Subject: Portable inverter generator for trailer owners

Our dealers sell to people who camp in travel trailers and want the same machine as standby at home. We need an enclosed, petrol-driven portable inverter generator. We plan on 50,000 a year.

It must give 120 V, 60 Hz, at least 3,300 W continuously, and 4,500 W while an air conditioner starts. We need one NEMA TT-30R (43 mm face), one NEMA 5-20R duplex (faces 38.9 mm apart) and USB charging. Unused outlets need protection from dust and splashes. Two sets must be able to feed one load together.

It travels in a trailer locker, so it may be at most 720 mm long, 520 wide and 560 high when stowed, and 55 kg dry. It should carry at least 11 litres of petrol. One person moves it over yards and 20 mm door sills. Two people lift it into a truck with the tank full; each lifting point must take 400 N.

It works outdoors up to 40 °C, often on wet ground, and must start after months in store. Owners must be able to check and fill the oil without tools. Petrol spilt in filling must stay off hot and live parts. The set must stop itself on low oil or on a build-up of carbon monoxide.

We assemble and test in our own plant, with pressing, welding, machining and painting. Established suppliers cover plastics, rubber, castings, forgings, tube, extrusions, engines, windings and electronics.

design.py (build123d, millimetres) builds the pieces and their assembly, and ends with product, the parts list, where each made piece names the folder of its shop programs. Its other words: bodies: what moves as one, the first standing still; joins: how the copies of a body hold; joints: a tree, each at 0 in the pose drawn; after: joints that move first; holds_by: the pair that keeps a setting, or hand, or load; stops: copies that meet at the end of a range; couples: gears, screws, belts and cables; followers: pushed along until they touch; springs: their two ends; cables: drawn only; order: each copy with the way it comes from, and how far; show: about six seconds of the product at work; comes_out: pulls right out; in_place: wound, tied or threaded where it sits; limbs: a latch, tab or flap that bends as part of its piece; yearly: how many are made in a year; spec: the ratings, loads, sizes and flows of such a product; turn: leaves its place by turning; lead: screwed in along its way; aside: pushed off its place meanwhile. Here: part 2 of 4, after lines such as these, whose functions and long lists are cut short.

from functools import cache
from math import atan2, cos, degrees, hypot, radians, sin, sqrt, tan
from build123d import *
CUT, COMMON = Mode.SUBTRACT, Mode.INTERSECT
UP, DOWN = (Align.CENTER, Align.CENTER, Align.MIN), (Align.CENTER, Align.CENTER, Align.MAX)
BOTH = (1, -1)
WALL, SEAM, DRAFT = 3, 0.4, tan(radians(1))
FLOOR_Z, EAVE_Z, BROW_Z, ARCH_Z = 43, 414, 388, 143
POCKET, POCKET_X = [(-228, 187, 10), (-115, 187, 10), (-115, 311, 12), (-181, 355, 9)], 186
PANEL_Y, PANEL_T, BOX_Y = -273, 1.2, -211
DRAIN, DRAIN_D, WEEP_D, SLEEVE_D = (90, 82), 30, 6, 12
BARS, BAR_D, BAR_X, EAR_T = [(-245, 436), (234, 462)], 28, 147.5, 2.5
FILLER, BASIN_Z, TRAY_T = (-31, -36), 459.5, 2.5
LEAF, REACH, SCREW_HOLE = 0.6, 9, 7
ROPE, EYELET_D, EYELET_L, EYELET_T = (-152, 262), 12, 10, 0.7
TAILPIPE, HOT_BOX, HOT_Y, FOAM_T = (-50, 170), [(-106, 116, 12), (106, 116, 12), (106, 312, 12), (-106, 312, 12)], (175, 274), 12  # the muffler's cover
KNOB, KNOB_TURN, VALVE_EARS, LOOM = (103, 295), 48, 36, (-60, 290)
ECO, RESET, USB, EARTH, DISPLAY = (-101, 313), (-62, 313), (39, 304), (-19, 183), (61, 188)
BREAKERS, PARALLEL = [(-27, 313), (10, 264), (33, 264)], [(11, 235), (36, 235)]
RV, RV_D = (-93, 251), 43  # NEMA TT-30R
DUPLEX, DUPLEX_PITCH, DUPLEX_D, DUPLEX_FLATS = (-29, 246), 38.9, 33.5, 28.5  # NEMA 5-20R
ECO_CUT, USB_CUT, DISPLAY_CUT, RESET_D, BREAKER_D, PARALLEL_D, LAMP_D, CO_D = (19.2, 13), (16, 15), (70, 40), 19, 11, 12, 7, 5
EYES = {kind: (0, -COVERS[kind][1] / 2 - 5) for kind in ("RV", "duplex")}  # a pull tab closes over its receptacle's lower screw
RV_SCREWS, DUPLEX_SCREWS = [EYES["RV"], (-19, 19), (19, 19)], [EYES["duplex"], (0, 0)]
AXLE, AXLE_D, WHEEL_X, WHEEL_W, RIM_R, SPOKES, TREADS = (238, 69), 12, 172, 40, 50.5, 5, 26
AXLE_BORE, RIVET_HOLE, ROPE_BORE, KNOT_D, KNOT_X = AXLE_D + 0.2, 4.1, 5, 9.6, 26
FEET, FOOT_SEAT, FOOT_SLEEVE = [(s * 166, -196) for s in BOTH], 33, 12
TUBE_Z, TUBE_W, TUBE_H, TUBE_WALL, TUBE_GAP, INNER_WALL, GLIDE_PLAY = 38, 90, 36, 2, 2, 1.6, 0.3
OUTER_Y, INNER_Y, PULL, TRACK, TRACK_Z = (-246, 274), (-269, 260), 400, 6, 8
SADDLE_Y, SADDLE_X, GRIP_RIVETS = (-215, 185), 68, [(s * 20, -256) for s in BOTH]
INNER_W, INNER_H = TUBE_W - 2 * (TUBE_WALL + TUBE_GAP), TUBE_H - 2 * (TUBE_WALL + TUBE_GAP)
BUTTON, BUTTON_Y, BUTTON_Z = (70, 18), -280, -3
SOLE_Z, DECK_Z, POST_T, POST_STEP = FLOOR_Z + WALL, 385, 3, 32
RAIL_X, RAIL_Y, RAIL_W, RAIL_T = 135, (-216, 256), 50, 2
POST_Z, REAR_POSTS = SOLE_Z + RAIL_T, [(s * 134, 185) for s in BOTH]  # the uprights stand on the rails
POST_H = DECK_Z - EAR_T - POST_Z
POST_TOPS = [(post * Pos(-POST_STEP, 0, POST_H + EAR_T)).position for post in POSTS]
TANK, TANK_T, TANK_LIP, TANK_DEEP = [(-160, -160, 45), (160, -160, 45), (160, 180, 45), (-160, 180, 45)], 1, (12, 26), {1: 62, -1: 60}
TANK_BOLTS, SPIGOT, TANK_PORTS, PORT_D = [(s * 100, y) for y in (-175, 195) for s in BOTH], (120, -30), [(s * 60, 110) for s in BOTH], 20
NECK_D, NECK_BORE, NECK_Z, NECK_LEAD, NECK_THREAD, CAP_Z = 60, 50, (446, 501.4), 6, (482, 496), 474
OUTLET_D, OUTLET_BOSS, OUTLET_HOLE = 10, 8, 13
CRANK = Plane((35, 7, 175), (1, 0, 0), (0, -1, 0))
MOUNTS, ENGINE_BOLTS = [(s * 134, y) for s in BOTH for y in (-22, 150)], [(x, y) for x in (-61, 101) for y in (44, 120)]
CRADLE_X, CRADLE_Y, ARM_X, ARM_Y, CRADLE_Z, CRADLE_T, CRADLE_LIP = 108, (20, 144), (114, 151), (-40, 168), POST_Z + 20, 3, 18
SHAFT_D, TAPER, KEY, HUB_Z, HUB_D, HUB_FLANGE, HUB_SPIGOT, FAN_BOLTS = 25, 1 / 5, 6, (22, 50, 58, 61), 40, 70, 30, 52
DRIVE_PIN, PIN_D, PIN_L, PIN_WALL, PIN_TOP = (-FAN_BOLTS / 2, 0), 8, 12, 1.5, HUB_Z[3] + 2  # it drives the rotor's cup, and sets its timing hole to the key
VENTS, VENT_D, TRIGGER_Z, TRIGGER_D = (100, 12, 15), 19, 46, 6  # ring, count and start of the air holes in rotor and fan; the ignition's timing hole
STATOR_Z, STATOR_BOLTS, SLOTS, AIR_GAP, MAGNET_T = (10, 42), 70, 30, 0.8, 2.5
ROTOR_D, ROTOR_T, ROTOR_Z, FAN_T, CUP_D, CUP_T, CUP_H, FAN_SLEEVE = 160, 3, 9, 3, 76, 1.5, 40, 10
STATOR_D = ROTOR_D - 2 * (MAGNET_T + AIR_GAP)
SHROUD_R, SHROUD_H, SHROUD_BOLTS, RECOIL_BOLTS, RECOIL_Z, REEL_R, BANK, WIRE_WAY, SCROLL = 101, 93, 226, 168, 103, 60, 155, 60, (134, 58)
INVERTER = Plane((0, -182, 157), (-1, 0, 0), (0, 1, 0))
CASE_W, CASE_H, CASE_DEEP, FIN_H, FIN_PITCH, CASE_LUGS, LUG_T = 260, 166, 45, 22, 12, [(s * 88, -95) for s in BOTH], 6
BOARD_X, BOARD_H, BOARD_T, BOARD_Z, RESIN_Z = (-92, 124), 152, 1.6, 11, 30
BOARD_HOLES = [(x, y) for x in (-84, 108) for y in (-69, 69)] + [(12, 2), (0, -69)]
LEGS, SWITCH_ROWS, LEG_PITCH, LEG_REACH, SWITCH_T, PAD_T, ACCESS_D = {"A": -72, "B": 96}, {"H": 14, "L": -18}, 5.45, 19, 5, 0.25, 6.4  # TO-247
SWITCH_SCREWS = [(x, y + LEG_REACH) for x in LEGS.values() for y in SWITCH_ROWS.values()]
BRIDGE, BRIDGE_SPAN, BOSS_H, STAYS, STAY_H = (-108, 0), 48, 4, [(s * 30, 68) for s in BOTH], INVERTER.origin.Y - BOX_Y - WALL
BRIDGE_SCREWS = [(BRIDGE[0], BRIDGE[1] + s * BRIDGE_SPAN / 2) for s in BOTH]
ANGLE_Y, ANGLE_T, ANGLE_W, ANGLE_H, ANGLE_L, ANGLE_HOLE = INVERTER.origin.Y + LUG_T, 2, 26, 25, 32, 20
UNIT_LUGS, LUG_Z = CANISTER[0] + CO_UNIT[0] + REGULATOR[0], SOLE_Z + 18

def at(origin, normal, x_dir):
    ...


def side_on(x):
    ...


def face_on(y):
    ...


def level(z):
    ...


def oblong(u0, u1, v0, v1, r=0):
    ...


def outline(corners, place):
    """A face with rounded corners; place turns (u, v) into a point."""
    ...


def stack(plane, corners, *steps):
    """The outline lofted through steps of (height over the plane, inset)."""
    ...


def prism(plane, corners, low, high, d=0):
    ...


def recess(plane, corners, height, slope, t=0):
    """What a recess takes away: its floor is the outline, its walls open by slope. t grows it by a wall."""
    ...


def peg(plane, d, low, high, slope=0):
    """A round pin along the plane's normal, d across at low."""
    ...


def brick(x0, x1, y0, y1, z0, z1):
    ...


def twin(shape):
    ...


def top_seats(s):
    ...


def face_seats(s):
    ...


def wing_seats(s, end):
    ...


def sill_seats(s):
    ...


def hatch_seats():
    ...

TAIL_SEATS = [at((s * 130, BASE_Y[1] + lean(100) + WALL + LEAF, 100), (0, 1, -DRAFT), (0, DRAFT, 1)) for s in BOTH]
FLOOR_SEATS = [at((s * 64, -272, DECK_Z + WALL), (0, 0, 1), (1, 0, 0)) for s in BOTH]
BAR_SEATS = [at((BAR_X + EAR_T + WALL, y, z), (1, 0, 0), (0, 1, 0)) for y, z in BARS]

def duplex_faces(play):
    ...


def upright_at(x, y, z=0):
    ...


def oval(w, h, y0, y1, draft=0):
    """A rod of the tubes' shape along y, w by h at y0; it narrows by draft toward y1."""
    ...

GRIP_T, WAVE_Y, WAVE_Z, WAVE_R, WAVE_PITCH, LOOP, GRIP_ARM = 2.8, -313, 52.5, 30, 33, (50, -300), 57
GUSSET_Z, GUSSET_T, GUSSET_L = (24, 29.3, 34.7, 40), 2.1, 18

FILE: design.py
def make_pull_grip():
    """A loop that leans forward and up from a socket on the inner tube; hollow behind."""
    back, t, wall = INNER_Y[0] + 6, GRIP_T, INNER_Y[0] - GRIP_T
    profile = [(-250, 5, 0), (-250, 90, 0), (-299, 90, 0), (-322, 63, 12), (-283, 5, 0)]
    brace = [(-GRIP_ARM - 2, 0, 0), (GRIP_ARM + 2, 0, 0), (INNER_W / 2 + 3, GUSSET_L, 0), (-INNER_W / 2 - 3, GUSSET_L, 0)]

    def form(d):
        with BuildPart() as f:
            add(stack(face_on(back), oblong(-82, 82, 21, 77, 20), (-d, d), (64, d + 1.2)))
            add(prism(side_on(0), profile, -90, 90, d), mode=COMMON)
            fillet(f.edges().filter_by(lambda e: e.center().Y < -285 and e.bounding_box().size.Y < 36 and (abs(e.center().X) > 55 or not 30 < e.center().Z < 72)), 7 - d)
            add(recess(face_on(wall), oblong(-GRIP_ARM, GRIP_ARM, 0, 56.2, 12), 60, 2 * DRAFT, d), mode=CUT)
        return f.part
    with BuildPart() as p:
        add(form(0))
        for x in (-WAVE_PITCH, 0, WAVE_PITCH):  # waves under the fingers
            add(peg(face_on(WAVE_Y).shift_origin((x, WAVE_Y, WAVE_Z + WAVE_R)), 2 * WAVE_R, 0, 10, -2 * DRAFT) & prism(side_on(0), profile, -LOOP[0], LOOP[0]) & brick(-60, 60, -330, -300, 40, 59))
        add(form(t), mode=CUT)
        add([prism(side_on(0), [(-250, 61, 0), (-250, 95, 0), (-294, 95, 0), (-294, 63, 0)], -90, 90), brick(-LOOP[0], LOOP[0], LOOP[1], wall, 40, 61)], mode=CUT)
        with Locations(*[(0, INNER_Y[0], z) for z in GUSSET_Z]):  # gussets take the pull from the arms into the socket
            add(prism(Plane.XY, brace, -5, 5) & stack(Plane.XZ, oblong(-90, 90, -GUSSET_T / 2, GUSSET_T / 2), (0, 0), (-GUSSET_L, 0.2)))
        with Locations((0, 0, TUBE_Z)):
            add(oval(INNER_W + 5.3, INNER_H + 5.3, wall, OUTER_Y[0] - WALL, 0.7))
            add([oval(INNER_W, INNER_H, INNER_Y[0], OUTER_Y[0], -0.7), Pos(0, 0, BUTTON_Z) * oval(BUTTON[0] + 0.6, BUTTON[1] + 0.6, INNER_Y[0], wall)], mode=CUT)
        add([peg(upright_at(*q), RIVET_HOLE, 0, TUBE_Z) for q in GRIP_RIVETS], mode=CUT)
    return p.part


SADDLE_T, SADDLE_W = 3.5, 32


def make_saddle():
    top = FLOOR_Z - TUBE_Z
    with BuildPart() as p:
        with BuildSketch(Plane.XZ):
            SlotOverall(TUBE_W + 2 * SADDLE_T, TUBE_H + 2 * SADDLE_T)
            Polygon((-SADDLE_X - 10, top), (-SADDLE_X - 10, top - SADDLE_T), (-TUBE_W / 2 - SADDLE_T, top - SADDLE_T), (-TUBE_W / 2 - SADDLE_T, 0), (TUBE_W / 2 + SADDLE_T, 0),
                    (TUBE_W / 2 + SADDLE_T, top - SADDLE_T), (SADDLE_X + 10, top - SADDLE_T), (SADDLE_X + 10, top), align=None)
            SlotOverall(TUBE_W, TUBE_H, mode=CUT)
            Polygon((-TUBE_W / 2, 0), (TUBE_W / 2, 0), (TUBE_W / 2 + 1, 30), (-TUBE_W / 2 - 1, 30), align=None, mode=CUT)
        extrude(amount=SADDLE_W, both=True)
        add(stack(Plane.XY, oblong(-SADDLE_X - 9, SADDLE_X + 9, -SADDLE_W / 2, SADDLE_W / 2, 5), (top, 0), (-TUBE_H, 0.8)), mode=COMMON)
        with GridLocations(2 * SADDLE_X, 0, 2, 1):
            Cylinder(2.75, 20, mode=CUT)
    return p.part


# Steel frame. Bends have an inside radius of one thickness.
def bent(path, t):
    """The section of a strip whose right-hand face follows the path."""
    turns = [0] + [1 if (Vector(*b) - Vector(*a)).cross(Vector(*c) - Vector(*b)).Z > 0 else -1 for a, b, c in zip(path, path[1:], path[2:])] + [0]
    lefts = [Vector(a[1] - b[1], b[0] - a[0]).normalized() * t for a, b in zip(path, path[1:])]
    shifts = [lefts[0], *[(a + b) / (1 + a.dot(b) / t**2) for a, b in zip(lefts, lefts[1:])], lefts[-1]]
    return [(*q, {1: 2 * t, -1: t, 0: 0}[k]) for q, k in zip(path, turns)] + [(q[0] + d.X, q[1] + d.Y, {1: t, -1: 2 * t, 0: 0}[k]) for q, d, k in zip(path, shifts, turns)][::-1]


def ell(half, t, y0, y1):
    """A bend along y, up from a plate on z = 0 to a lip whose outer face is at x = half."""
    return prism(face_on(0), bent([(half - 2 * t - 1, 0), (half, 0), (half, 2 * t + 1)], t), -y1, -y0)


# The right rail, about its web's middle: the web with its tab for the foot, the crests of the inner and the outer lip, the holes.
RAIL_FLAT, RAIL_TAB = RAIL_W / 2 - 2 * RAIL_T, (FEET[0][0] + 16 - RAIL_X, FEET[0][1] + 20)
RAIL_WEB = [(-RAIL_FLAT, RAIL_Y[0], 0), (RAIL_TAB[0], RAIL_Y[0], 6), (*RAIL_TAB, 6), (RAIL_FLAT, RAIL_TAB[1], 0), (RAIL_FLAT, RAIL_Y[1], 0), (-RAIL_FLAT, RAIL_Y[1], 0)]
RAIL_DIP = [(14, 16), (26, 8), (138, 8), (150, 16)]  # the engine's bolts shake clear of the inner lip
RAIL_CRESTS = {-1: [(RAIL_Y[0], 16), *RAIL_DIP, (200, 16), (222, 38), (RAIL_Y[1], 38)], 1: [(RAIL_TAB[1] + 6, 16), (-64, 16), (-44, 30), (210, 30), (222, 38), (RAIL_Y[1], 38)]}
RAIL_HOLES = [(x - RAIL_X, y) for x, y in (FEET[0], *MOUNTS[:2], REAR_POSTS[0])]


def rail_lip(s):
    return [(RAIL_CRESTS[s][0][0], 2 * RAIL_T, 0), (RAIL_Y[1], 2 * RAIL_T, 0)] + [(*q, 4) for q in RAIL_CRESTS[s][::-1]]


@cache
def make_right_rail():
    """A channel on each side of the floor, from the foot to the axle: it carries the engine and the uprights."""
    w, t = RAIL_W / 2, RAIL_T
    with BuildPart() as p:
        add(prism(Plane.XY, RAIL_WEB, 0, t))
        for s in BOTH:
            add(twin(ell(w, t, RAIL_CRESTS[s][0][0], RAIL_Y[1]) + prism(side_on(w - t), rail_lip(s), 0, t))[s < 0])
        add([peg(upright_at(*q), 9, 0, t) for q in RAIL_HOLES] + [peg(at((0, AXLE[0], AXLE[1] - SOLE_Z), (1, 0, 0), (0, 1, 0)), AXLE_BORE, -w, w)], mode=CUT)
    return p.part


def make_left_rail():
    return make_right_rail().mirror(Plane.YZ)


POST_WEB, POST_W, POST_TAB, POST_END, POST_LEG, POST_FREE = -14, 40, 27, 12, 14, 15
POST_PILOTS = (60, POST_H - 60)


def make_upright():
    t, x = POST_T, POST_WEB
    with BuildPart() as p:
        add(prism(Plane.XZ, bent([(-POST_STEP - POST_END, POST_H - t), (x - t, POST_H - t), (x - t, 0), (POST_END, 0)], t), -POST_TAB / 2, POST_TAB / 2))
        add(prism(Plane.XY, bent([(x - POST_LEG, -POST_W / 2), (x, -POST_W / 2), (x, POST_W / 2), (x - POST_LEG, POST_W / 2)], t), POST_FREE, POST_H - POST_FREE))
        add([peg(at((x, 0, z), (1, 0, 0), (0, 1, 0)), 8, -t, 0) for z in POST_PILOTS], mode=CUT)
        add([peg(upright_at(0, 0), 9, 0, t), peg(upright_at(-POST_STEP, 0), 9, POST_H - t, POST_H)], mode=CUT)
    return p.part


# Crossmembers, front and rear: the ears' span in y, and the plate's corners beyond each end of it.
CROSS = [((-262, -187), [(90, -284)], [(122, -165)]), ((208, 256), [(120, 185)], [])]
EAR_X = BAR_X - EAR_T


def ear_outline(k):
    (y0, y1), (y, z), foot = CROSS[k][0], BARS[k], DECK_Z + EAR_T
    return [(y0, foot, 0), (y1, foot, 0), (y1, foot + 12, 6), (y + 13, z + 14, 11), (y - 13, z + 14, 11), (y0, foot + 12, 6)]


def cross_outline(k):
    (y0, y1), before, after = CROSS[k]
    half = [(*q, 6) for q in before] + [(EAR_X, y0, 0), (EAR_X, y1, 0)] + [(*q, 6) for q in after]
    return half + [(-x, y, r) for x, y, r in half[::-1]]


HANGER_Y, HANGER_T, HANGER_W, HANGER_TOP, HANGER_LOW, HANGER_END = -203, 2.5, 32, DECK_Z - EAR_T, KNOB[1] - 28, -248  # the fuel valve's bracket
HANGER_BOLTS, TOP_NUTS = [(KNOB[0], y) for y in (-219, -237)], [tuple(q.origin)[:2] for q in FLOOR_SEATS]
VALVE_SCREWS = [(0, s * VALVE_EARS / 2) for s in BOTH]
HANGER_HOLES = [(KNOB[1], 12)] + [(KNOB[1] + z, 4.5) for _, z in VALVE_SCREWS]


def cross_holes(k):
    return TANK_BOLTS[2 * k : 2 * k + 2] + ([] if k else TOP_NUTS + HANGER_BOLTS)


def make_valve_bracket():
    t, x = HANGER_T, KNOB[0]
    with BuildPart() as p:
        add(prism(side_on(x), bent([(HANGER_Y + t, HANGER_LOW), (HANGER_Y + t, HANGER_TOP), (HANGER_END, HANGER_TOP)], t), -HANGER_W / 2, HANGER_W / 2))
        add([peg(face_on(HANGER_Y).shift_origin((x, HANGER_Y, z)), d, -t, 0) for z, d in HANGER_HOLES], mode=CUT)
        add([peg(upright_at(*q), 6.6, HANGER_TOP - t, HANGER_TOP) for q in HANGER_BOLTS], mode=CUT)
    return p.part


def make_crossmember(k):
    t, z = EAR_T, DECK_Z - EAR_T
    with BuildPart() as p:
        add(prism(level(z), cross_outline(k), 0, t))
        add(twin(prism(face_on(0), bent([(EAR_X - 1, z), (BAR_X + t, z), (BAR_X + t, z + 2 * t + 1)], t), *(-y for y in CROSS[k][0]))))
        add(twin(prism(side_on(BAR_X), ear_outline(k), 0, t)))
        add([peg(BAR_SEATS[k], 9, -320, 0)] + [peg(Plane(q), 9, -t, 0) for q in POST_TOPS[2 * k : 2 * k + 2]], mode=CUT)
        add([peg(upright_at(*q), 6.6, z, DECK_Z) for q in cross_holes(k)], mode=CUT)
    return p.part


BAR_WALL = 1.5


def make_carry_bar():
    with BuildPart() as p:
        Cylinder(BAR_D / 2, 2 * BAR_X)
        Cylinder(BAR_D / 2 - BAR_WALL, 2 * BAR_X, mode=CUT)
    return p.part


def cradle_web():
    """An H: the engine stands on its middle, and each arm on two mounts."""
    t = CRADLE_T
    half = [(ARM_X[0], CRADLE_Y[0] + 2 * t, 0), (ARM_X[0], ARM_Y[0], 6), (ARM_X[1] - 2 * t, ARM_Y[0], 0), (ARM_X[1] - 2 * t, ARM_Y[1], 0), (ARM_X[0], ARM_Y[1], 6), (ARM_X[0], CRADLE_Y[1] - 2 * t, 0)]
    return half + [(-x, y, r) for x, y, r in half[::-1]]


CRADLE_HOLES = [(q, 9) for q in MOUNTS + ENGINE_BOLTS] + [(DRAIN, 22)]


def make_cradle():
    (y0, y1), t = CRADLE_Y, CRADLE_T
    with BuildPart() as p:
        add(prism(Plane.XY, cradle_web(), 0, t))
        add(prism(side_on(0), bent([(y0, CRADLE_LIP), (y0, 0), (y1, 0), (y1, CRADLE_LIP)], t), -CRADLE_X, CRADLE_X))
        add(twin(ell(ARM_X[1], t, *ARM_Y) + brick(ARM_X[1] - t, ARM_X[1], *ARM_Y, 2 * t, CRADLE_LIP)))
        add([peg(upright_at(*q), d, 0, t) for q, d in CRADLE_HOLES], mode=CUT)
    return p.part


ANGLE_BOLT = INVERTER.origin.Z + CASE_LUGS[0][1] - SOLE_Z

def make_inverter_bracket():
    with BuildPart() as p:
        add(prism(side_on(0), bent([(0, ANGLE_H), (0, 0), (ANGLE_L, 0)], ANGLE_T), -ANGLE_W / 2, ANGLE_W / 2))
        add([peg(at((0, 0, ANGLE_BOLT), (0, 1, 0), (1, 0, 0)), 6.6, 0, ANGLE_T), peg(upright_at(0, ANGLE_HOLE), 9, 0, ANGLE_T)], mode=CUT)
    return p.part


# Fuel system
def tank_form(s, t):
    """A drawn shell on a slab, its flange on z = 0, t under the outer face. s is 1 for the upper one."""
    with BuildPart() as p:
        add(stack(Plane.XY, TANK, (TANK_T - t, t), (TANK_DEEP[s] + TANK_T - t, t + TANK_DEEP[s] * 3 * DRAFT)))
        fillet(p.faces().sort_by(Axis.Z)[-1].edges(), 13 - t)
        add(brick(-260, 260, -260, 280, -20, TANK_T - t))
        fillet(p.edges().filter_by(lambda e: abs(e.center().Z - TANK_T + t) < 0.01 and abs(e.center().X) < 200 and abs(e.center().Y) < 200), 5 + t)
    return p.part


TANK_FLANGE = [(u + TANK_LIP[0] * (1 if u > 0 else -1), v + TANK_LIP[1] * (1 if v > 0 else -1), 32) for u, v, _ in TANK]


def tank_holes(s):
    """The lower shell is turned over about y."""
    return [((s * x, y), 6.6) for x, y in TANK_BOLTS] + ([(FILLER, NECK_D - 4)] + [(q, PORT_D) for q in TANK_PORTS] if s > 0 else [((-SPIGOT[0], SPIGOT[1]), OUTLET_HOLE)])


def make_tank_shell(s):
    with BuildPart() as p:
        add(tank_form(s, 0))
        add(tank_form(s, TANK_T), mode=CUT)
        add(prism(Plane.XY, TANK_FLANGE, -1, 80), mode=COMMON)
        add([peg(upright_at(*q), d, -1, 80) for q, d in tank_holes(s)], mode=CUT)
    return p.part


TANK_TOP = DECK_Z + 2 * TANK_T + TANK_DEEP[1]
NECK_TIP, NECK_SPIGOT, NECK_SEAT, NECK_CREST, NECK_ROOT, NECK_RELIEF = 57, 55.9, (52.2, 2.8), 59.6, 57.4, 9
GROOVE_W, FLANK_ANGLE, RIDGE_Z, RIDGE_TURNS, RIDGE_H, CAP_BORE, CAP_ROOF = 2, 30, 485.5, 1.5, 1, 482, 503  # the cap's thread
CORD_D, CAP_EYE = 1.5, (0, 37.5)  # the cap's cord is knotted over this hole, which lies outside the seal


def coil(root, tip, width, z, turns):
    """A turn or less of a thread's ridge or groove, width across at its tip (a diameter), starting on +x at z."""
    flank = width / 2 + abs(root - tip) / 2 * tan(radians(FLANK_ANGLE))
    section = Face(Wire.make_polygon([(tip / 2, 0, z - width / 2), (root / 2, 0, z - flank), (root / 2, 0, z + flank), (tip / 2, 0, z + width / 2)]))
    return Solid.sweep(section, Wire([Edge.make_helix(NECK_LEAD, turns * NECK_LEAD, tip / 2, (0, 0, z))]), is_frenet=True)


def make_filler_neck():
    (low, high), r, (z0, z1), tip = NECK_Z, NECK_D / 2, NECK_THREAD, NECK_TIP / 2
    with BuildPart() as p:
        with BuildSketch(Plane.XZ):
            Polygon((NECK_BORE / 2, low), (NECK_SPIGOT / 2, low), (NECK_SPIGOT / 2, TANK_TOP), (r, TANK_TOP), (r, z0 - NECK_RELIEF), (tip, z0 - NECK_RELIEF), (tip, z0), (NECK_CREST / 2, z0),
                    (NECK_CREST / 2, z1 - 1.3), (tip, z1), (tip, high), (NECK_SEAT[0] / 2, high), (NECK_SEAT[0] / 2, high - NECK_SEAT[1]), (NECK_BORE / 2, high - NECK_SEAT[1]), align=None)
        revolve(axis=Axis.Z)
        for k in range(-1, 3):
            add(coil(NECK_D + 0.4, NECK_ROOT, GROOVE_W, RIDGE_Z + k * NECK_LEAD, 1), mode=CUT)
    return p.part


def make_fuel_cap():
    def form(t):
        with BuildPart() as f:
            add(peg(level(CAP_Z), 93 - 2 * t, -t, CAP_ROOF - CAP_Z - t, -2 * DRAFT))
            fillet(f.faces().sort_by(Axis.Z)[-1].edges(), 3.5 - t)
            with PolarLocations(76, 5, -90):
                add(peg(level(CAP_Z), 68 + 2 * t, 2.5 - t, 40, 2 * DRAFT), mode=CUT)  # finger flutes
        return f.part
    with BuildPart() as p:
        add(form(0))
        add(form(2.5), mode=CUT)
        add([peg(level(CAP_ROOF), 66, -0.5, 3, -0.4), peg(Plane.XY, NECK_D + 5, CAP_BORE, CAP_ROOF - 1, DRAFT)])
        add([peg(Plane.XY, NECK_D + 0.4, CAP_BORE, CAP_ROOF, -0.8 * DRAFT), peg(upright_at(*CAP_EYE), CORD_D + 0.5, CAP_BORE, CAP_ROOF + 1)], mode=CUT)
        for k in range(int(2 * RIDGE_TURNS)):  # the ridge bears on the groove's upper flank, and strips off the mould's core
            add(coil(NECK_D + 1, NECK_D + 0.3 - 2 * RIDGE_H, GROOVE_W - 0.4, RIDGE_Z + 0.35 + k * NECK_LEAD / 2, 0.5).rotate(Axis.Z, 180 * k))
    return p.part


SEAL_D, SEAL_T = (61, 47), 2  # tight in the cap, and squeezed by a fifth on the neck


def make_cap_seal():
    with BuildPart() as p:
        Cylinder(SEAL_D[0] / 2, SEAL_T, align=DOWN)
        Cylinder(SEAL_D[1] / 2, SEAL_T, align=DOWN, mode=CUT)
    return p.part


BASKET = (22.8, -14), (15.4, -68)  # the inside of the strainer's cone: radius and height at each end


def make_strainer():
    """A frame of six ribs for the mesh."""
    (r1, z1), (r0, z0) = BASKET
    with BuildPart() as p:
        with BuildSketch(Plane.XZ):
            Polygon((0, z0 - 1.8), (r0 + 1.5, z0 - 1.8), (r0 + 1.6, z0), (r1 + 1.6, z1), (24.6, -2.4), (25.9, -2.4), (25.9, 0), (r1 + 0.3, 0), (r1, z1), (r0, z0), (0, z0), align=None)
        revolve(axis=Axis.Z)
        with BuildPart(mode=CUT):
            add(peg(Plane.XY, 60, z0 - 2, z1) - peg(Plane.XY, 2 * r0, z0 - 2, z0))
            with PolarLocations(0, 3):
                add(stack(Plane.XY, oblong(-32, 32, -2, 2), (z1, 0), (z0 - 2, 0.8)), mode=CUT)
    return p.part


def make_strainer_mesh():
    with BuildPart() as p:
        with BuildSketch(Plane.XZ):
            Polygon(*BASKET, *[(r - 0.3, z) for r, z in BASKET[::-1]], align=None)
        revolve(axis=Axis.Z)
    return p.part


# Alternator and cooling
def ring_of(d, count, start=0):
    return [tuple(q.position)[:2] for q in PolarLocations(d / 2, count, start).local_locations]


KEY_FROM, KEY_TO, KEY_Z = 6.5, 12.8, (34, 50)


def taper_d(z):
    return SHAFT_D - TAPER * (z - HUB_Z[0])


def make_rotor_hub():
    z0, z1, z2, z3 = HUB_Z
    with BuildPart() as p:
        add([peg(Plane.XY, HUB_D, z0, z1), peg(Plane.XY, HUB_FLANGE, z1, z2), peg(Plane.XY, HUB_SPIGOT - 0.1, z2, z3)])
        add([peg(Plane.XY, SHAFT_D, z0, z3, -TAPER / 2), brick(0, KEY_TO, -KEY / 2, KEY / 2, z0, z3)], mode=CUT)  # the crankshaft's 1 : 5 taper; keyway to DIN 6885
        add([peg(upright_at(*q), 6, z1, z2) for q in ring_of(FAN_BOLTS, 3)], mode=CUT)  # M6
        add(peg(upright_at(*DRIVE_PIN), PIN_D, z1, z2), mode=CUT)
    return p.part


def cup_form(d, deep, t, grow):
    """The inside of a drawn cup, floor on z = 0 and mouth upward, grown by grow."""
    with BuildPart() as p:
        add(peg(Plane.XY, d + 2 * grow, -grow, deep))
        fillet(p.faces().sort_by(Axis.Z)[0].edges(), 3 * t + grow)
    return p.part


def make_cup(d, deep, t, holes):
    with BuildPart() as p:
        add(cup_form(d, deep, t, t))
        add([cup_form(d, deep, t, 0), *[peg(upright_at(*q), hole, -t, 0) for q, hole in holes]], mode=CUT)
    return p.part


CUP_BOLTS, AIR_HOLES = [(q, 6.6) for q in ring_of(FAN_BOLTS, 3)], [(q, VENT_D) for q in ring_of(*VENTS)]
ROTOR_CUP = (ROTOR_D, HUB_Z[2] - ROTOR_Z, ROTOR_T, [((0, 0), HUB_SPIGOT), (DRIVE_PIN, PIN_D), *CUP_BOLTS, *AIR_HOLES])
STARTER_CUP, PAWL_WINDOW = (CUP_D, CUP_H - CUP_T, CUP_T, [((0, 0), 32), *CUP_BOLTS]), oblong(-9, 9, 21, 33, 2)


def make_rotor_cup():
    return make_cup(*ROTOR_CUP) - peg(at((0, 0, HUB_Z[2] - TRIGGER_Z), (1, 0, 0), (0, 1, 0)), TRIGGER_D, 0, ROTOR_D)


def make_starter_cup():
    return make_cup(*STARTER_CUP) - [prism(plane, PAWL_WINDOW, -50, 50) for plane in (Plane.YZ, Plane.XZ)]


def make_fan():
    with BuildPart() as p:
        Cylinder(88, FAN_T, align=UP)
        with Locations(*ring_of(FAN_BOLTS, 3)):
            Cylinder(FAN_SLEEVE / 2 + 0.1, 10, mode=CUT)  # for steel sleeves, which take the bolts' squeeze
        with Locations(DRIVE_PIN):
            Cylinder(PIN_D / 2 + 0.5, 10, mode=CUT)
        Cylinder(16, 10, mode=CUT)
        with PolarLocations(VENTS[0] / 2, *VENTS[1:]):
            Cylinder(VENT_D / 2, 10, mode=CUT)  # the fan's eye draws air through the stator's coils
        with PolarLocations(73.5, 19):
            add(stack(Plane(Location((0, 0, 0), (0, 0, 25))), oblong(-14, 14, -1.2, 1.2), (FAN_T - 1, 0), (FAN_T + 21, 0.4)))
    return p.part


def make_fan_shroud():
    def form(t):
        drum = peg(Plane.XY, 2 * (SHROUD_R - t), 0, SHROUD_H - t, -DRAFT)
        return drum + stack(Plane(Location((0, 0, 0), (0, 0, BANK))), oblong(0, SCROLL[0], -SCROLL[1], SCROLL[1], 14), (0, t), (SHROUD_H - t, t + SHROUD_H * DRAFT))
    with BuildPart() as p:
        with BuildSketch():
            with PolarLocations(SHROUD_BOLTS / 2 - 8, 4, 20):
                SlotCenterToCenter(16, 20)
        extrude(amount=WALL)
        add(form(0))
        add([form(WALL), peg(Plane.XY, 118, 0, 100)], mode=CUT)
        with PolarLocations(SHROUD_R, 1, WIRE_WAY):
            Box(20, 18, 16, mode=CUT)  # the stator's wires leave here
        add([peg(upright_at(*q), 10.4, SHROUD_H - 1, RECOIL_Z, -DRAFT) for q in ring_of(RECOIL_BOLTS, 3, 90)])
        add([peg(upright_at(*q), 3.9, SHROUD_H - 4, RECOIL_Z) for q in ring_of(RECOIL_BOLTS, 3, 90)] + [peg(upright_at(*q), 6.6, 0, WALL) for q in ring_of(SHROUD_BOLTS, 4, 20)], mode=CUT)
    return p.part


STAY_THREAD, STAY_CORE = 15, 22


CASE_RIM = oblong(-CASE_W / 2, CASE_W / 2, -CASE_H / 2, CASE_H / 2, 7)
CASE_TAPS = [(BOARD_HOLES, 4, 0, BOARD_Z), (CASE_LUGS, 6, -BOSS_H, LUG_T), (BRIDGE_SCREWS, 4, -BOSS_H, WALL), (SWITCH_SCREWS, 3, -BOSS_H, WALL)]  # places, thread, from, to


def case_room():
    return stack(Plane.XY, CASE_RIM, (WALL, WALL + 0.3), (CASE_DEEP, 2.1)) - [peg(upright_at(*q), 10, WALL, BOARD_Z, -0.1) for q in BOARD_HOLES]


def make_inverter_case(drilled=True):
    with BuildPart() as p:
        add([stack(Plane.XY, oblong(x - 11, x + 11, y - 9, y + 16, 4), (0, 0), (LUG_T, 0.25)) for x, y in CASE_LUGS])
        add(stack(Plane.XY, CASE_RIM, (0, -0.6), (CASE_DEEP, 0.2)))
        add(case_room(), mode=CUT)
        with GridLocations(FIN_PITCH, 0, 22, 1):
            add(stack(Plane.XY, oblong(-1.7, 1.7, 4 - CASE_H / 2, CASE_H / 2 - 4), (0, 0), (-FIN_H, 0.8)))
        add([peg(upright_at(*q), 10, -BOSS_H, 0, 0.1) for q in BRIDGE_SCREWS + SWITCH_SCREWS + CASE_LUGS])
        add([peg(upright_at(*q), 11, -STAY_H, 0, 2 * DRAFT) for q in STAYS])
        add([peg(upright_at(*q), 4.6, -STAY_H, STAY_CORE - STAY_H, -1.5 * DRAFT) for q in STAYS], mode=CUT)
        if drilled:
            add([peg(upright_at(*q), *tap) for spots, *tap in CASE_TAPS for q in spots], mode=CUT)
            add([peg(upright_at(*q), d, -STAY_H, deep - STAY_H) for q in STAYS for d, deep in ((6, STAY_THREAD), (5, STAY_CORE))], mode=CUT)  # M6
    return p.part


def make_inverter_board():
    with BuildPart() as p:
        with BuildSketch():
            add(outline(oblong(*BOARD_X, -BOARD_H / 2, BOARD_H / 2), Vector))
            with Locations(*BOARD_HOLES):
                Circle(2.15, mode=CUT)
            with Locations(*SWITCH_SCREWS):
                Circle(ACCESS_D / 2, mode=CUT)
                with Locations((0, -LEG_REACH)), GridLocations(LEG_PITCH, 0, 3, 1):
                    Circle(0.8, mode=CUT)
        extrude(amount=BOARD_T)
    return p.part


def make_resin():
    """It fills the case to well over the board, once the leads are on."""
    screws = [Pos(*q, z) * peg(Plane.XY, d, -z, high) for spots, z, d, high in ((BOARD_HOLES, BOARD_Z + BOARD_T, 8, 3.1), (BRIDGE_SCREWS, WALL + BRIDGE_SEAT, 8, 3.1), (SWITCH_SCREWS, WALL + PAD_T + SWITCH_T, 5.6, 2.4)) for q in spots]
    with BuildPart() as p:
        add(case_room() & brick(-200, 200, -100, 100, 0, RESIN_Z))
        add([Pos(0, 0, BOARD_Z) * make_inverter_board(), Pos(*BRIDGE, WALL) * make_rectifier()], mode=CUT)
        add(spread(make_thermal_pad(), PADS) + spread(make_transistor(), SWITCHES), mode=CUT)
        add(screws, mode=CUT)
    return p.part


# Bought units
PADS, SWITCHES = [Pos(x, 0, WALL) for x in LEGS.values()], [Pos(*q, WALL + PAD_T) for q in SWITCH_SCREWS]


def make_thermal_pad():
    return brick(-13, 13, SWITCH_ROWS["L"] - 4, SWITCH_ROWS["H"] + LEG_REACH + 11, 0, PAD_T) - [peg(upright_at(0, y + LEG_REACH), 3.1, 0, PAD_T) for y in SWITCH_ROWS.values()]


def make_transistor():  # TO-247, about its screw
    with BuildPart() as p:
        add(brick(-7.95, 7.95, -14.8, 6.15, 0, SWITCH_T))
        with GridLocations(LEG_PITCH, 0, 3, 1):
            add([brick(-1.1, 1.1, -LEG_REACH, -14, 2.4, 3)] + [brick(-w, w, -LEG_REACH - 0.3, -LEG_REACH + 0.3, 2.4, BOARD_Z - WALL - PAD_T + up) for w, up in ((1.1, 0), (0.6, 3))])
        Cylinder(1.8, 3 * SWITCH_T, mode=CUT)
    return p.part


def rod(a, b, d):
    return peg(Plane(a, z_dir=Vector(b) - Vector(a)), d, 0, (Vector(b) - Vector(a)).length)


EXHAUST, FUEL_INLET, TAIL_END = (-74, 160, 243), (-118, -49, 215), 319


def make_engine():
    x, y, z = CRANK.origin
    bank, sole = Plane((x, 75, z), (0, 1, 0), (cos(radians(BANK)), 0, sin(radians(BANK)))), CRADLE_Z + CRADLE_T
    across, plan = Plane(CRANK.location * Rot(0, 0, BANK)), oblong(0, 150, -SCROLL[1], SCROLL[1], 14)
    cowl = prism(across, plan, -146, 0) + peg(CRANK, 170, y - HOT_Y[0], -145)
    with BuildPart() as p:
        add([brick(-76, 116, 30, 134, sole, sole + 15), prism(face_on(0), oblong(-35, 82, sole + 14, z, 8), -137, -25), peg(CRANK, 144, -130, 0)])  # crankcase
        add(cowl - [prism(across, plan, -144.5, -1.5, 1.5), prism(across, oblong(0, SCROLL[0], -SCROLL[1], SCROLL[1], 14), -2, 0, WALL), peg(CRANK, 166, -170, -144)])  # leads the air through the fins to the second fan
        add([peg(CRANK, 204, -6, 0), peg(CRANK, 84, 0, STATOR_Z[0]), peg(CRANK, 51.9, 0, STATOR_Z[0] + 6)] + [peg(CRANK.shift_origin(CRANK.from_local_coords(q)), 26, -12, 0) for q in ring_of(SHROUD_BOLTS, 4, 20)])
        add([peg(bank, 84, 0, 145), *[prism(bank, oblong(-52, 52, -50, 50, 12), 88 + 8 * k, 90.5 + 8 * k) for k in range(7)]])  # cylinder
        add([prism(bank, oblong(-48, 48, -45, 45, 8), 144, 176), stack(bank, oblong(-42, 42, -34, 34, 12), (176, 0), (203, 4))])  # head, valve cover
        add([rod((-130, 35, 250), (-130, -37, 250), 30), rod((-130, -13, 250), (-130, -13, 200), 40), rod((-130, -13, 250), (-130, -13, 290), 30), rod(FUEL_INLET, Vector(FUEL_INLET) + (0, 30), 6)])  # carburettor, throttle motor
        add([rod((-138, -50, 262), (-150, -50, 170), 32), prism(side_on(0), oblong(-85, 85, 104, 178, 14), -184, -128)])  # air cleaner
        add([rod((-112, 110, 243), Vector(EXHAUST) - (0, 12), 30), rod(Vector(EXHAUST) - (0, 24), EXHAUST, 38), rod((70, 92, 118), (132, 92, 152), 22), rod((128, 92, 150), (146, 92, 160), 30)])  # exhaust port, dipstick
        add([side_on(116).location * Pos(DRAIN[1], sole + 8) * make_flanged(6, 4), peg(upright_at(*DRAIN), 14, sole - 13, sole)])  # the drain bolt lets the oil down this spout
        add(peg(upright_at(*DRAIN), 10, sole - 13, sole + 4), mode=CUT)
        add(prism(Plane(CRANK.location * Rot(0, 0, BANK)), oblong(ROTOR_D / 2 + ROTOR_T + AIR_GAP, 97, -9, 9), -6, TRIGGER_Z + 6))  # the ignition's pickup
        add([peg(upright_at(*q), 9, sole, sole + 15) for q in ENGINE_BOLTS] + [peg(CRANK, 25.2, -30, 20)], mode=CUT)
        for places, z0, z1 in ((ring_of(SHROUD_BOLTS, 4, 20), -12, 0), (ring_of(STATOR_BOLTS, 3, 90), -4, STATOR_Z[0])):
            add([peg(CRANK.shift_origin(CRANK.from_local_coords(q)), 6, z0, z1) for q in places], mode=CUT)
    return p.part


def make_muffler():
    with BuildPart() as p:
        add(prism(face_on(0), oblong(-90, 80, 136, 292, 30), -262, -190))
        add([rod(EXHAUST, Vector(EXHAUST) + (0, 40), 28), peg(face_on(0).shift_origin((TAILPIPE[0], 0, TAILPIPE[1])), 30, 2 - TAIL_END, -255)])
        add(peg(face_on(0).shift_origin((TAILPIPE[0], 0, TAILPIPE[1])), 26, -TAIL_END, -264), mode=CUT)
    return p.part


def make_spark_arrestor():
    with BuildPart() as p:
        add([peg(Plane.XY, 31.6, -20, 0), peg(Plane.XY, 33.2, -17, -9), brick(-4, 4, 15, 22, -17, -9)])  # cap, band, the band's screw
        add(peg(Plane.XY, 30, -20, -0.8), mode=CUT)
        with GridLocations(2, 0, 9, 1):
            Box(1.2, 18, 4, mode=CUT)
    return p.part


def hot_rim(y0, y1):
    return prism(face_on(0), HOT_BOX, -y1, -y0, -8) - prism(face_on(0), HOT_BOX, -y1, -y0, 8)


def make_muffler_cover():
    """The second fan blows the cabinet's air through it, round the muffler and out of the grille; it shields the tank."""
    (y0, y1), front = HOT_Y, CRANK.origin.Y - HOT_Y[0]
    with BuildPart() as p:
        add([prism(face_on(0), HOT_BOX, -y1, -y0), peg(CRANK, 170, front - 1, front)])
        add([prism(face_on(0), HOT_BOX, -y1, -y0 - 1, 1), peg(CRANK, 166, front - 1, front) & prism(face_on(0), HOT_BOX, -y1, 0, 1), rod(EXHAUST, Vector(EXHAUST) + (0, 40), 28)], mode=CUT)
        add(hot_rim(y1 - 1, y1))
    return p.part


def make_key():
    return brick(KEY_FROM, KEY_FROM + KEY, -KEY / 2, KEY / 2, *KEY_Z)


def make_drive_pin():  # ISO 8752
    with BuildPart() as p:
        Cylinder(PIN_D / 2, PIN_L, align=DOWN)
        chamfer(p.edges().filter_by(GeomType.CIRCLE), 1.8, PIN_WALL / 2)
        add([peg(Plane.XY, PIN_D - 2 * PIN_WALL, -PIN_L, 0), brick(-0.5, 0.5, -PIN_D, 0, -PIN_L, 0)], mode=CUT)  # its slot lies in the line of the load
    return p.part


def make_crankshaft():
    with BuildPart() as p:
        add([peg(Plane.XY, SHAFT_D, -29.9, HUB_Z[0]), peg(Plane.XY, SHAFT_D, HUB_Z[0], HUB_Z[3] - 2, -TAPER / 2), peg(Plane.XY, 14, HUB_Z[3] - 2, HUB_Z[3] + 18)])
        add(make_key(), mode=CUT)
    return p.part


def make_stator():
    z0, z1 = STATOR_Z
    with BuildPart() as p:
        add(peg(Plane.XY, 100, z0, z1))
        with PolarLocations(0, SLOTS):
            add([brick(48, STATOR_D / 2 - 2, -3.5, 3.5, z0, z1), brick(STATOR_D / 2 - 2.5, STATOR_D / 2, -6, 6, z0, z1), brick(54, 73, -5.4, 5.4, z0 - 6, z1 + 6)])  # tooth, shoe, coil
        add(peg(Plane.XY, STATOR_D, 0, 50), mode=COMMON)
        add([peg(Plane.XY, 52, 0, 50)] + [peg(upright_at(*q), 6.6, 0, 50) for q in ring_of(STATOR_BOLTS, 3, 90)], mode=CUT)
    return p.part


def washer(outer, bore, t):
    return peg(Plane.XY, outer, 0, t) - peg(Plane.XY, bore, 0, t)


REEL_Z = RECOIL_Z + 12


def make_recoil_housing():
    with BuildPart() as p:
        with BuildSketch(level(RECOIL_Z)):
            with PolarLocations(RECOIL_BOLTS / 2 - 7, 3, 90):
                SlotCenterToCenter(14, 16)
        extrude(amount=2)
        add(peg(Plane.XY, 148, RECOIL_Z, RECOIL_Z + 26))
        add([peg(Plane.XY, 144, RECOIL_Z, RECOIL_Z + 24)] + [peg(upright_at(*q), 5.5, 0, 150) for q in ring_of(RECOIL_BOLTS, 3, 90)], mode=CUT)
        add([peg(Plane.XY, 14, RECOIL_Z - 12, RECOIL_Z + 24), peg(Plane.XY, 26, RECOIL_Z - 14, RECOIL_Z - 12)])
        with PolarLocations(54, 16):
            add(brick(-14, 14, -4, 4, RECOIL_Z + 23, RECOIL_Z + 27), mode=CUT)  # air slots
        add(rod((36, REEL_R, REEL_Z), (52, REEL_R, REEL_Z), 16) - peg(Plane.XY, 144, 0, 150))
        add(rod((0, REEL_R, REEL_Z), (80, REEL_R, REEL_Z), 8), mode=CUT)
        fillet(p.edges().filter_by(GeomType.CIRCLE).filter_by(lambda e: e.radius < 4.1 and abs(e.arc_center.X - 52) < 0.1), 3.5)  # bell mouth of the rope's guide
    return p.part


def make_recoil_reel():
    with BuildPart() as p:
        add([peg(Plane.XY, 2 * REEL_R + 12, REEL_Z - 6, RECOIL_Z + 23.8), peg(Plane.XY, 56, RECOIL_Z - 11.8, REEL_Z)])
        add(brick(-35, 35, -4, 4, RECOIL_Z - 11.8, RECOIL_Z - 8))  # the pawls, at rest
        add([peg(Plane.XY, 14.2, 0, 150), peg(Plane.XY, 150, REEL_Z - 4.7, REEL_Z + 4.7) - peg(Plane.XY, 2 * REEL_R - 4.5, 0, 150)], mode=CUT)
    return p.part


def make_mount():
    return peg(Plane.XY, 20, 0, 20) + peg(Plane.XY, 8, -20, 40)


PORT_H = 12

def make_lugged(lugs, w, high, count, pitch, d):
    """A sealed unit between two lugs, with a row of ports or pins on top."""
    span = lugs[1][1] - lugs[0][1]
    with BuildPart() as p:
        add([prism(Plane.XY, oblong(-7, 7, -7, span + 7, 6), 0, WALL), prism(Plane.XZ, oblong(-w / 2, w / 2, 0, high, 7), 10 - span, -10)])
        with Locations((0, span / 2)):
            with GridLocations(0, span, 1, 2):
                Cylinder(2.75, 10, mode=CUT)
            with GridLocations(0, pitch, 1, count):
                Cylinder(d / 2, high + PORT_H, align=UP)
    return Pos(*lugs[0], LUG_Z) * p.part


def make_outlet_nut():
    return peg(Plane.XY, 18, 0, OUTLET_BOSS) + peg(Plane.XY, OUTLET_HOLE - 0.1, -TANK_T, 0) - peg(Plane.XY, OUTLET_D, -TANK_T, OUTLET_BOSS)


SPIGOT_L = 21


def make_spigot():
    body = hexagon(17, 0, 5) + [peg(Plane.XY, OUTLET_D, -OUTLET_BOSS - 1, 0), peg(Plane.XY, 8, -45, -OUTLET_BOSS - 1), peg(Plane.XY, 6, 5, SPIGOT_L - 4), peg(Plane.XY, 7.2, SPIGOT_L - 4, SPIGOT_L, -0.15)]
    return body - peg(Plane.XY, 4, -44, SPIGOT_L)


def make_drain_plug():
    return peg(Plane.XY, DRAIN_D, 0, WALL) + [peg(Plane.XY, DRAIN_D + 8, WALL, WALL + 2), peg(Plane.XY, DRAIN_D - 1, -4, 0, 0.4), brick(-8, 8, -1.5, 1.5, WALL, WALL + 6)] - peg(Plane.XY, DRAIN_D - 7, -4, 2)


LUG_SHEET, LUG_TURNS = 0.8, (15, -13, -41, -69, 180)


def make_earth_lug():
    return washer(12, 6.4, LUG_SHEET) + brick(4, 16, -2.5, 2.5, 0, LUG_SHEET) + rod((12, 0, 2.6), (20, 0, 2.6), 5)


def make_hose_clip():
    return washer(11.6, 10, 6) + [brick(5.2, 10, y - 0.4, y + 0.4, 0, 6) for y in (-2, 2)]


def make_tank_grommet():
    return peg(Plane.XY, PORT_D, -TANK_T, 0) + [peg(Plane.XY, 26, 0, 2), peg(Plane.XY, PORT_D + 1.6, -TANK_T - 2, -TANK_T)] - peg(Plane.XY, 14, -3, 2)


def make_tank_fitting(length, *spigot):
    """A head on a barbed stem that squeezes its grommet by a sixth."""
    return peg(Plane.XY, 24, 2, 12) + [peg(Plane.XY, 15, -3, 2), peg(Plane.XY, 13, -7, -3, 0.35), peg(Plane.XY, 13, -length, -7), *spigot]


def make_eyelet():
    t = EYELET_T
    return peg(Plane.XY, EYELET_D, -EYELET_L, 0) + [peg(Plane.XY, 18, 0, t), peg(Plane.XY, EYELET_D + 2, -EYELET_L - t, -EYELET_L)] - peg(Plane.XY, EYELET_D - 2 * t, -20, t)


# The tabs of each electric unit: the depth of its body, their pitch, their number.
LEADS = {"eco": (13, 6, 2), "reset": (20, 6, 2), "USB": (25, 6, 2), "display": (18, 6, 5), "parallel": (22, 0, 1), "lamp": (16, 3.5, 2), "CO": (14, 2.5, 2),
         "breaker": (31, 6, 2), "RV": (30, 12, 3), "duplex": (24, 12, 3), "valve": (64, 6, 2)}
TAB_L = 6


def tab_tips(kind):
    depth, pitch, count = LEADS[kind]
    return [(pitch * (k - (count - 1) / 2), 0, -depth - TAB_L) for k in range(count)]


def leads(kind):
    return [brick(x - 0.4, x + 0.4, -1.4, 1.4, z, z + TAB_L) for x, _, z in tab_tips(kind)]


def snap_body(kind, w, h=0, grip=PANEL_T):
    """What stands behind the plate of a snap-in unit: round if h is 0."""
    depth = LEADS[kind][0]
    body = brick(-w / 2 + 0.15, w / 2 - 0.15, -h / 2 + 0.3, h / 2 - 0.3, -depth, 0) if h else peg(Plane.XY, w, -depth, 0)
    return body + twin(prism(Plane.XZ, [(w / 2 - 0.5, -grip, 0), (w / 2 - 0.5, -grip - 6, 0), (w / 2 + 0.6, -grip, 0)], -1, 1)) + leads(kind)


def make_eco_switch():
    with BuildPart() as p:
        add([snap_body("eco", *ECO_CUT), stack(Plane.XY, oblong(-10.5, 10.5, -7.5, 7.5, 1), (0, 0), (2, 0.4))])
        add(brick(-8.2, 8.2, -5.2, 5.2, -4, 2), mode=CUT)
        add(peg(Plane.XZ, 1.4, -6, 6), mode=CUT)
    return p.part


def make_eco_rocker():
    return prism(Plane.XZ, [(-7.4, -1.5, 0), (7.4, -1.5, 0), (7, 4.6, 0), (0, 2.4, 0), (-7.4, 2.2, 0)], -5, 5) + peg(Plane.XZ, 1.3, -5.9, 5.9)


def make_round_unit(kind, d, head, high, grip=PANEL_T, bore=0):
    with BuildPart() as p:
        Cylinder(head / 2, high, align=UP)
        fillet(p.faces().sort_by(Axis.Z)[-1].edges(), 0.3 * high)
        add(snap_body(kind, d, 0, grip))
        if bore:
            Cylinder(bore / 2, 30, mode=CUT)
    return p.part


def make_status_lamp():
    return make_round_unit("lamp", LAMP_D, 9.6, 2, PANEL_T + 1.5)


def make_breaker():
    return brick(-7, 7, -15, 15, -LEADS["breaker"][0], -PANEL_T) + [peg(Plane.XY, BREAKER_D, -PANEL_T, 5), peg(Plane.XY, 6.5, 5, 8), *leads("breaker")]


def make_breaker_nut():
    with BuildPart() as p:
        add(washer(15, BREAKER_D, 4))
        with PolarLocations(7.8, 16):
            Cylinder(0.7, 10, mode=CUT)
    return p.part


def socket_ear(kind):
    return prism(Plane.XY, oblong(-5, 5, EYES[kind][1] - 4, 0, 3), -PANEL_T - 8, -PANEL_T)


def make_rv_socket():
    with BuildPart() as p:
        add([peg(Plane.XY, RV_D, -PANEL_T, 3), prism(Plane.XY, oblong(-25, 25, -25, 25, 6), -PANEL_T - 8, -PANEL_T), peg(Plane.XY, 42, -LEADS["RV"][0], -8), *leads("RV"), socket_ear("RV")])
        with BuildSketch(level(3)):
            with Locations((0, 11)):
                RectangleRounded(7, 8, 2.5)
            with Locations(*[Location((s * 10, -5.5), s * 45) for s in BOTH]):
                Rectangle(11, 3)
        extrude(amount=-20, mode=CUT)
        add([peg(upright_at(*q), 4, -PANEL_T - 8, -PANEL_T) for q in RV_SCREWS], mode=CUT)
    return p.part


def make_duplex_socket():
    with BuildPart() as p:
        with BuildSketch(level(-PANEL_T)):
            add(duplex_faces(0))
        extrude(amount=PANEL_T + 3)
        add([brick(-17, 17, -36, 36, -LEADS["duplex"][0], -PANEL_T), *leads("duplex"), socket_ear("duplex")])
        with BuildSketch(level(3)):
            with GridLocations(0, DUPLEX_PITCH, 1, 2):
                for place, size in (((-6.35, 3.5), (2.2, 8.6)), ((-8.6, 3.5), (4.6, 2.2)), ((6.35, 3.5), (2.2, 7))):
                    with Locations(place):
                        Rectangle(*size)
                with Locations((0, -8.4)):
                    Circle(2.7)
        extrude(amount=-18, mode=CUT)
        add([peg(upright_at(*q), 4, -PANEL_T - 8, -PANEL_T) for q in DUPLEX_SCREWS], mode=CUT)
    return p.part


def make_usb_socket():
    return snap_body("USB", *USB_CUT) + brick(-8.6, 8.6, -7.9, 7.9, 0, 1.5) - [brick(-6.25, 6.25, y - 2.55, y + 2.55, -9, 2) for y in (-3.7, 3.7)]  # two USB-A mouths


def make_display():
    with BuildPart() as p:
        add([snap_body("display", *DISPLAY_CUT), stack(Plane.XY, oblong(-39, 39, -24, 24, 4), (0, 0), (1.5, 0.3)), peg(upright_at(17, -18.5), 5, 1, 2.5)])
        with BuildSketch(level(1.5)):
            with Locations((-1, 3)):
                Rectangle(41, 17)
            for start in (-42, 138):
                SlotArc(Edge.make_circle(27, Plane((-1, 3, 0)), start, start + 84), 4)  # load and fuel bars
        extrude(amount=-0.6, mode=CUT)
    return p.part


SPINDLE = HANGER_Y + HANGER_T - PANEL_Y + PANEL_T  # from the valve's face to the plate's
VALVE_PORTS = [((s * 8, -9, -LEADS["valve"][0]), (s * 8, -9, -LEADS["valve"][0] - 18)) for s in BOTH]  # inlet, outlet: both lie behind the inverter


def make_fuel_valve():
    with BuildPart() as p:
        add([prism(Plane.XY, oblong(-8, 8, -24, 24, 6), -8, 0), peg(Plane.XY, 26, -20, 0), peg(Plane.XY, 32, -LEADS["valve"][0], -20), *[rod(*port, 6) for port in VALVE_PORTS], *leads("valve")])
        add([peg(Plane.XY, 8.1, -10, 0), peg(Plane.XY, 14, -14, -10)] + [peg(upright_at(*q), 4, -8, 0) for q in VALVE_SCREWS], mode=CUT)
        way = Vector(0, 11).rotate(Axis.Z, -KNOB_TURN)
        add(prism(Plane.XY, [(0, 0, 0), (way.X, way.Y, 0), (0, 11, 0), (-way.X, way.Y, 0)], -14, -10, -1.5) & peg(Plane.XY, 22, -14, -10), mode=CUT)  # its ends stop the spindle's lug
    return p.part


def make_valve_spindle():
    end = SPINDLE + 8
    return peg(Plane.XY, 8, -11, end) + [peg(Plane.XY, 13.8, -13.9, -10.1), brick(-1.5, 1.5, 0, 10, -13.9, -10.1)] - [brick(-5, 5, 3, 5, end - 17, end), peg(Plane.XY, 4, end - 12, end)]


BRIDGE_H, BRIDGE_SEAT = 14, 5
BRIDGE_TABS = [(-9, -12), (-9, 0), (-9, 12), (9, 12), (9, -12), (0, -12), (0, 0), (0, 12)]  # three phases, plus, minus, three gates


def make_rectifier():
    with BuildPart() as p:
        Box(28, BRIDGE_SPAN + 10, BRIDGE_SEAT, align=UP)
        Box(28, BRIDGE_SPAN - 12, BRIDGE_H, align=UP)
        with GridLocations(0, BRIDGE_SPAN, 1, 2):
            Cylinder(2.25, 3 * BRIDGE_SEAT, mode=CUT)
        with Locations(*[(*q, BRIDGE_H) for q in BRIDGE_TABS]):
            Box(0.8, 6.3, TAB_L, align=UP)
    return p.part


def make_grommet():
    return peg(Plane.XY, 25, -WALL, 0) + [peg(Plane.XY, 30, 0, 2), peg(Plane.XY, 30, -WALL - 2, -WALL)] - peg(Plane.XY, 19, -6, 3)


def make_clip_nut():
    top, low = -WALL, -2 * (WALL + LEAF)
    with BuildPart() as p:
        add([brick(-7, REACH + 0.2 + LEAF, -6.5, 6.5, low, top), peg(Plane.XY, 8.4, low - 5, low)])
        add([brick(-8, REACH + 0.2, -7, 7, low + LEAF, top - LEAF), peg(Plane.XY, 6, -20, 0), peg(Plane.XY, 7, top - 1, 0)], mode=CUT)
    return p.part


def make_screw_plug():
    with BuildPart() as p:
        with BuildSketch(Plane.XZ):
            Polygon((0, 2.5), (4.3, 2.5), (4.6, 0), (7, 0), (7.4, 1.5), (7.5, 5), (6.6, 5.6), (0, 5.8), align=None)
        revolve(axis=Axis.Z)
    return p.part


def make_screw(d, length, head, high):
    """A pan head screw with a cross recess."""
    with BuildPart() as p:
        Cylinder(head / 2, high, align=UP)
        chamfer(p.faces().sort_by(Axis.Z)[-1].edges(), 0.45 * high)
        Cylinder(d / 2, length, align=DOWN)
        with Locations((0, 0, high)):
            Box(0.52 * head, 0.18 * d, high, mode=CUT)
            Box(0.18 * d, 0.52 * head, high, mode=CUT)
    return p.part


FLANGED = {6: (10, 14.2, 6.6), 8: (13, 18, 8.1), 14: (21, 29.9, 14)}  # across flats, flange, height


def make_flanged(d, length=0):
    """A flange bolt, or without a length a flange nut."""
    flats, flange, head = FLANGED[d]
    high = head if length else d
    with BuildPart() as p:
        add(hexagon(flats, 0, high))
        Cylinder(flange / 2, 0.18 * d, align=UP)
        add(peg(Plane.XY, d, -length, high), mode=Mode.ADD if length else CUT)
    return p.part


def hexagon(flats, low, high):
    return prism(Plane.XY, [(*q, 0) for q in ring_of(flats / cos(radians(30)), 6)], low, high)


def make_lock_nut():
    return hexagon(13, 0, 6.8) + peg(Plane.XY, 12.2, 6.8, 9.2, -0.37) - peg(Plane.XY, 8, 0, 9.2)


def make_rivet(grip):
    """A 4 mm blind rivet as set."""
    with BuildPart() as p:
        with BuildSketch(Plane.XZ):
            with BuildLine():
                Polyline((4.2, 0.59), (4.2, 0), (2, 0), (2, -grip))
                Spline((2, -grip), (2.9, -grip - 1.6), (2.16, -grip - 4), tangents=((1, 0), (-0.2, -1)))
                Polyline((2.16, -grip - 4), (1.225, -grip - 4), (1.225, 1.7))
                ThreePointArc((1.225, 1.7), (2.69, 1.39), (4.2, 0.59))
            make_face()
        revolve(axis=Axis.Z)
    return p.part


def make_mandrel(grip):
    with BuildPart() as p:
        add([peg(Plane.XY, 2.45, -grip - 4, 0.51), peg(Plane.XY, 3.68, -grip - 5.6, -grip - 4)])
        fillet(p.edges().group_by(Axis.Z)[0], 1)
    return p.part


# Where the copies sit
HOME, OVER, TUBES = Location(), Rot(180, 0, 0), Pos(0, 0, TUBE_Z)
FACE, SHAFT, CASE = face_on(PANEL_Y - PANEL_T).location, CRANK.location, INVERTER.location
VALVE, POINTER = face_on(HANGER_Y + HANGER_T).location * Pos(*KNOB), Rot(0, 0, -KNOB_TURN)
MAIN_BREAKER = FACE * Pos(*BREAKERS[0]) * Rot(0, 0, 90)
(VENT, SENDER), OUTLET = [Pos(*q, TANK_TOP) for q in TANK_PORTS], Pos(*SPIGOT, DECK_Z - TANK_DEEP[-1]) * OVER
# Mouths of the petrol line, z along the hose: tank, valve in, valve out, carburettor.
MOUTHS = [OUTLET * Pos(0, 0, OUTLET_BOSS + SPIGOT_L), *[VALVE * Pos(mouth) * OVER * Rot(0, 0, 90) for _, mouth in VALVE_PORTS], Location(FUEL_INLET, (90, 0, 0))]
GRIP, STUD = Pos(POCKET_X + EYELET_T, *ROPE), FACE * Pos(*EARTH, -PANEL_T) * OVER
EARTH_LUGS = [STUD * Pos(0, 0, 1.6 + k * LUG_SHEET) * Rot(0, 0, turn) for k, turn in enumerate(LUG_TURNS)]
WHEELS = [Location((s * WHEEL_X, *AXLE), (0, s * 90, 0)) * Rot(0, 0, -90) for s in BOTH]


def places(seats):
    return [seat.location for seat in seats]


def on_shaft(z, *ring):
    return [SHAFT * Pos(*q, z) for q in ring_of(*ring)]


def from_above(spots, z):
    return [Pos(*q, z) for q in spots]


def from_below(spots, z):
    return [Pos(*q, z) * OVER for q in spots]


SIDE_CLIPS = {s: top_seats(s) + face_seats(s) + wing_seats(s, -1) + wing_seats(s, 1) + hatch_seats() * (s < 0) for s in BOTH}
BASE_CLIPS = sill_seats(1) + sill_seats(-1) + TAIL_SEATS
CLIPS = places(BASE_CLIPS + SIDE_CLIPS[1] + SIDE_CLIPS[-1])
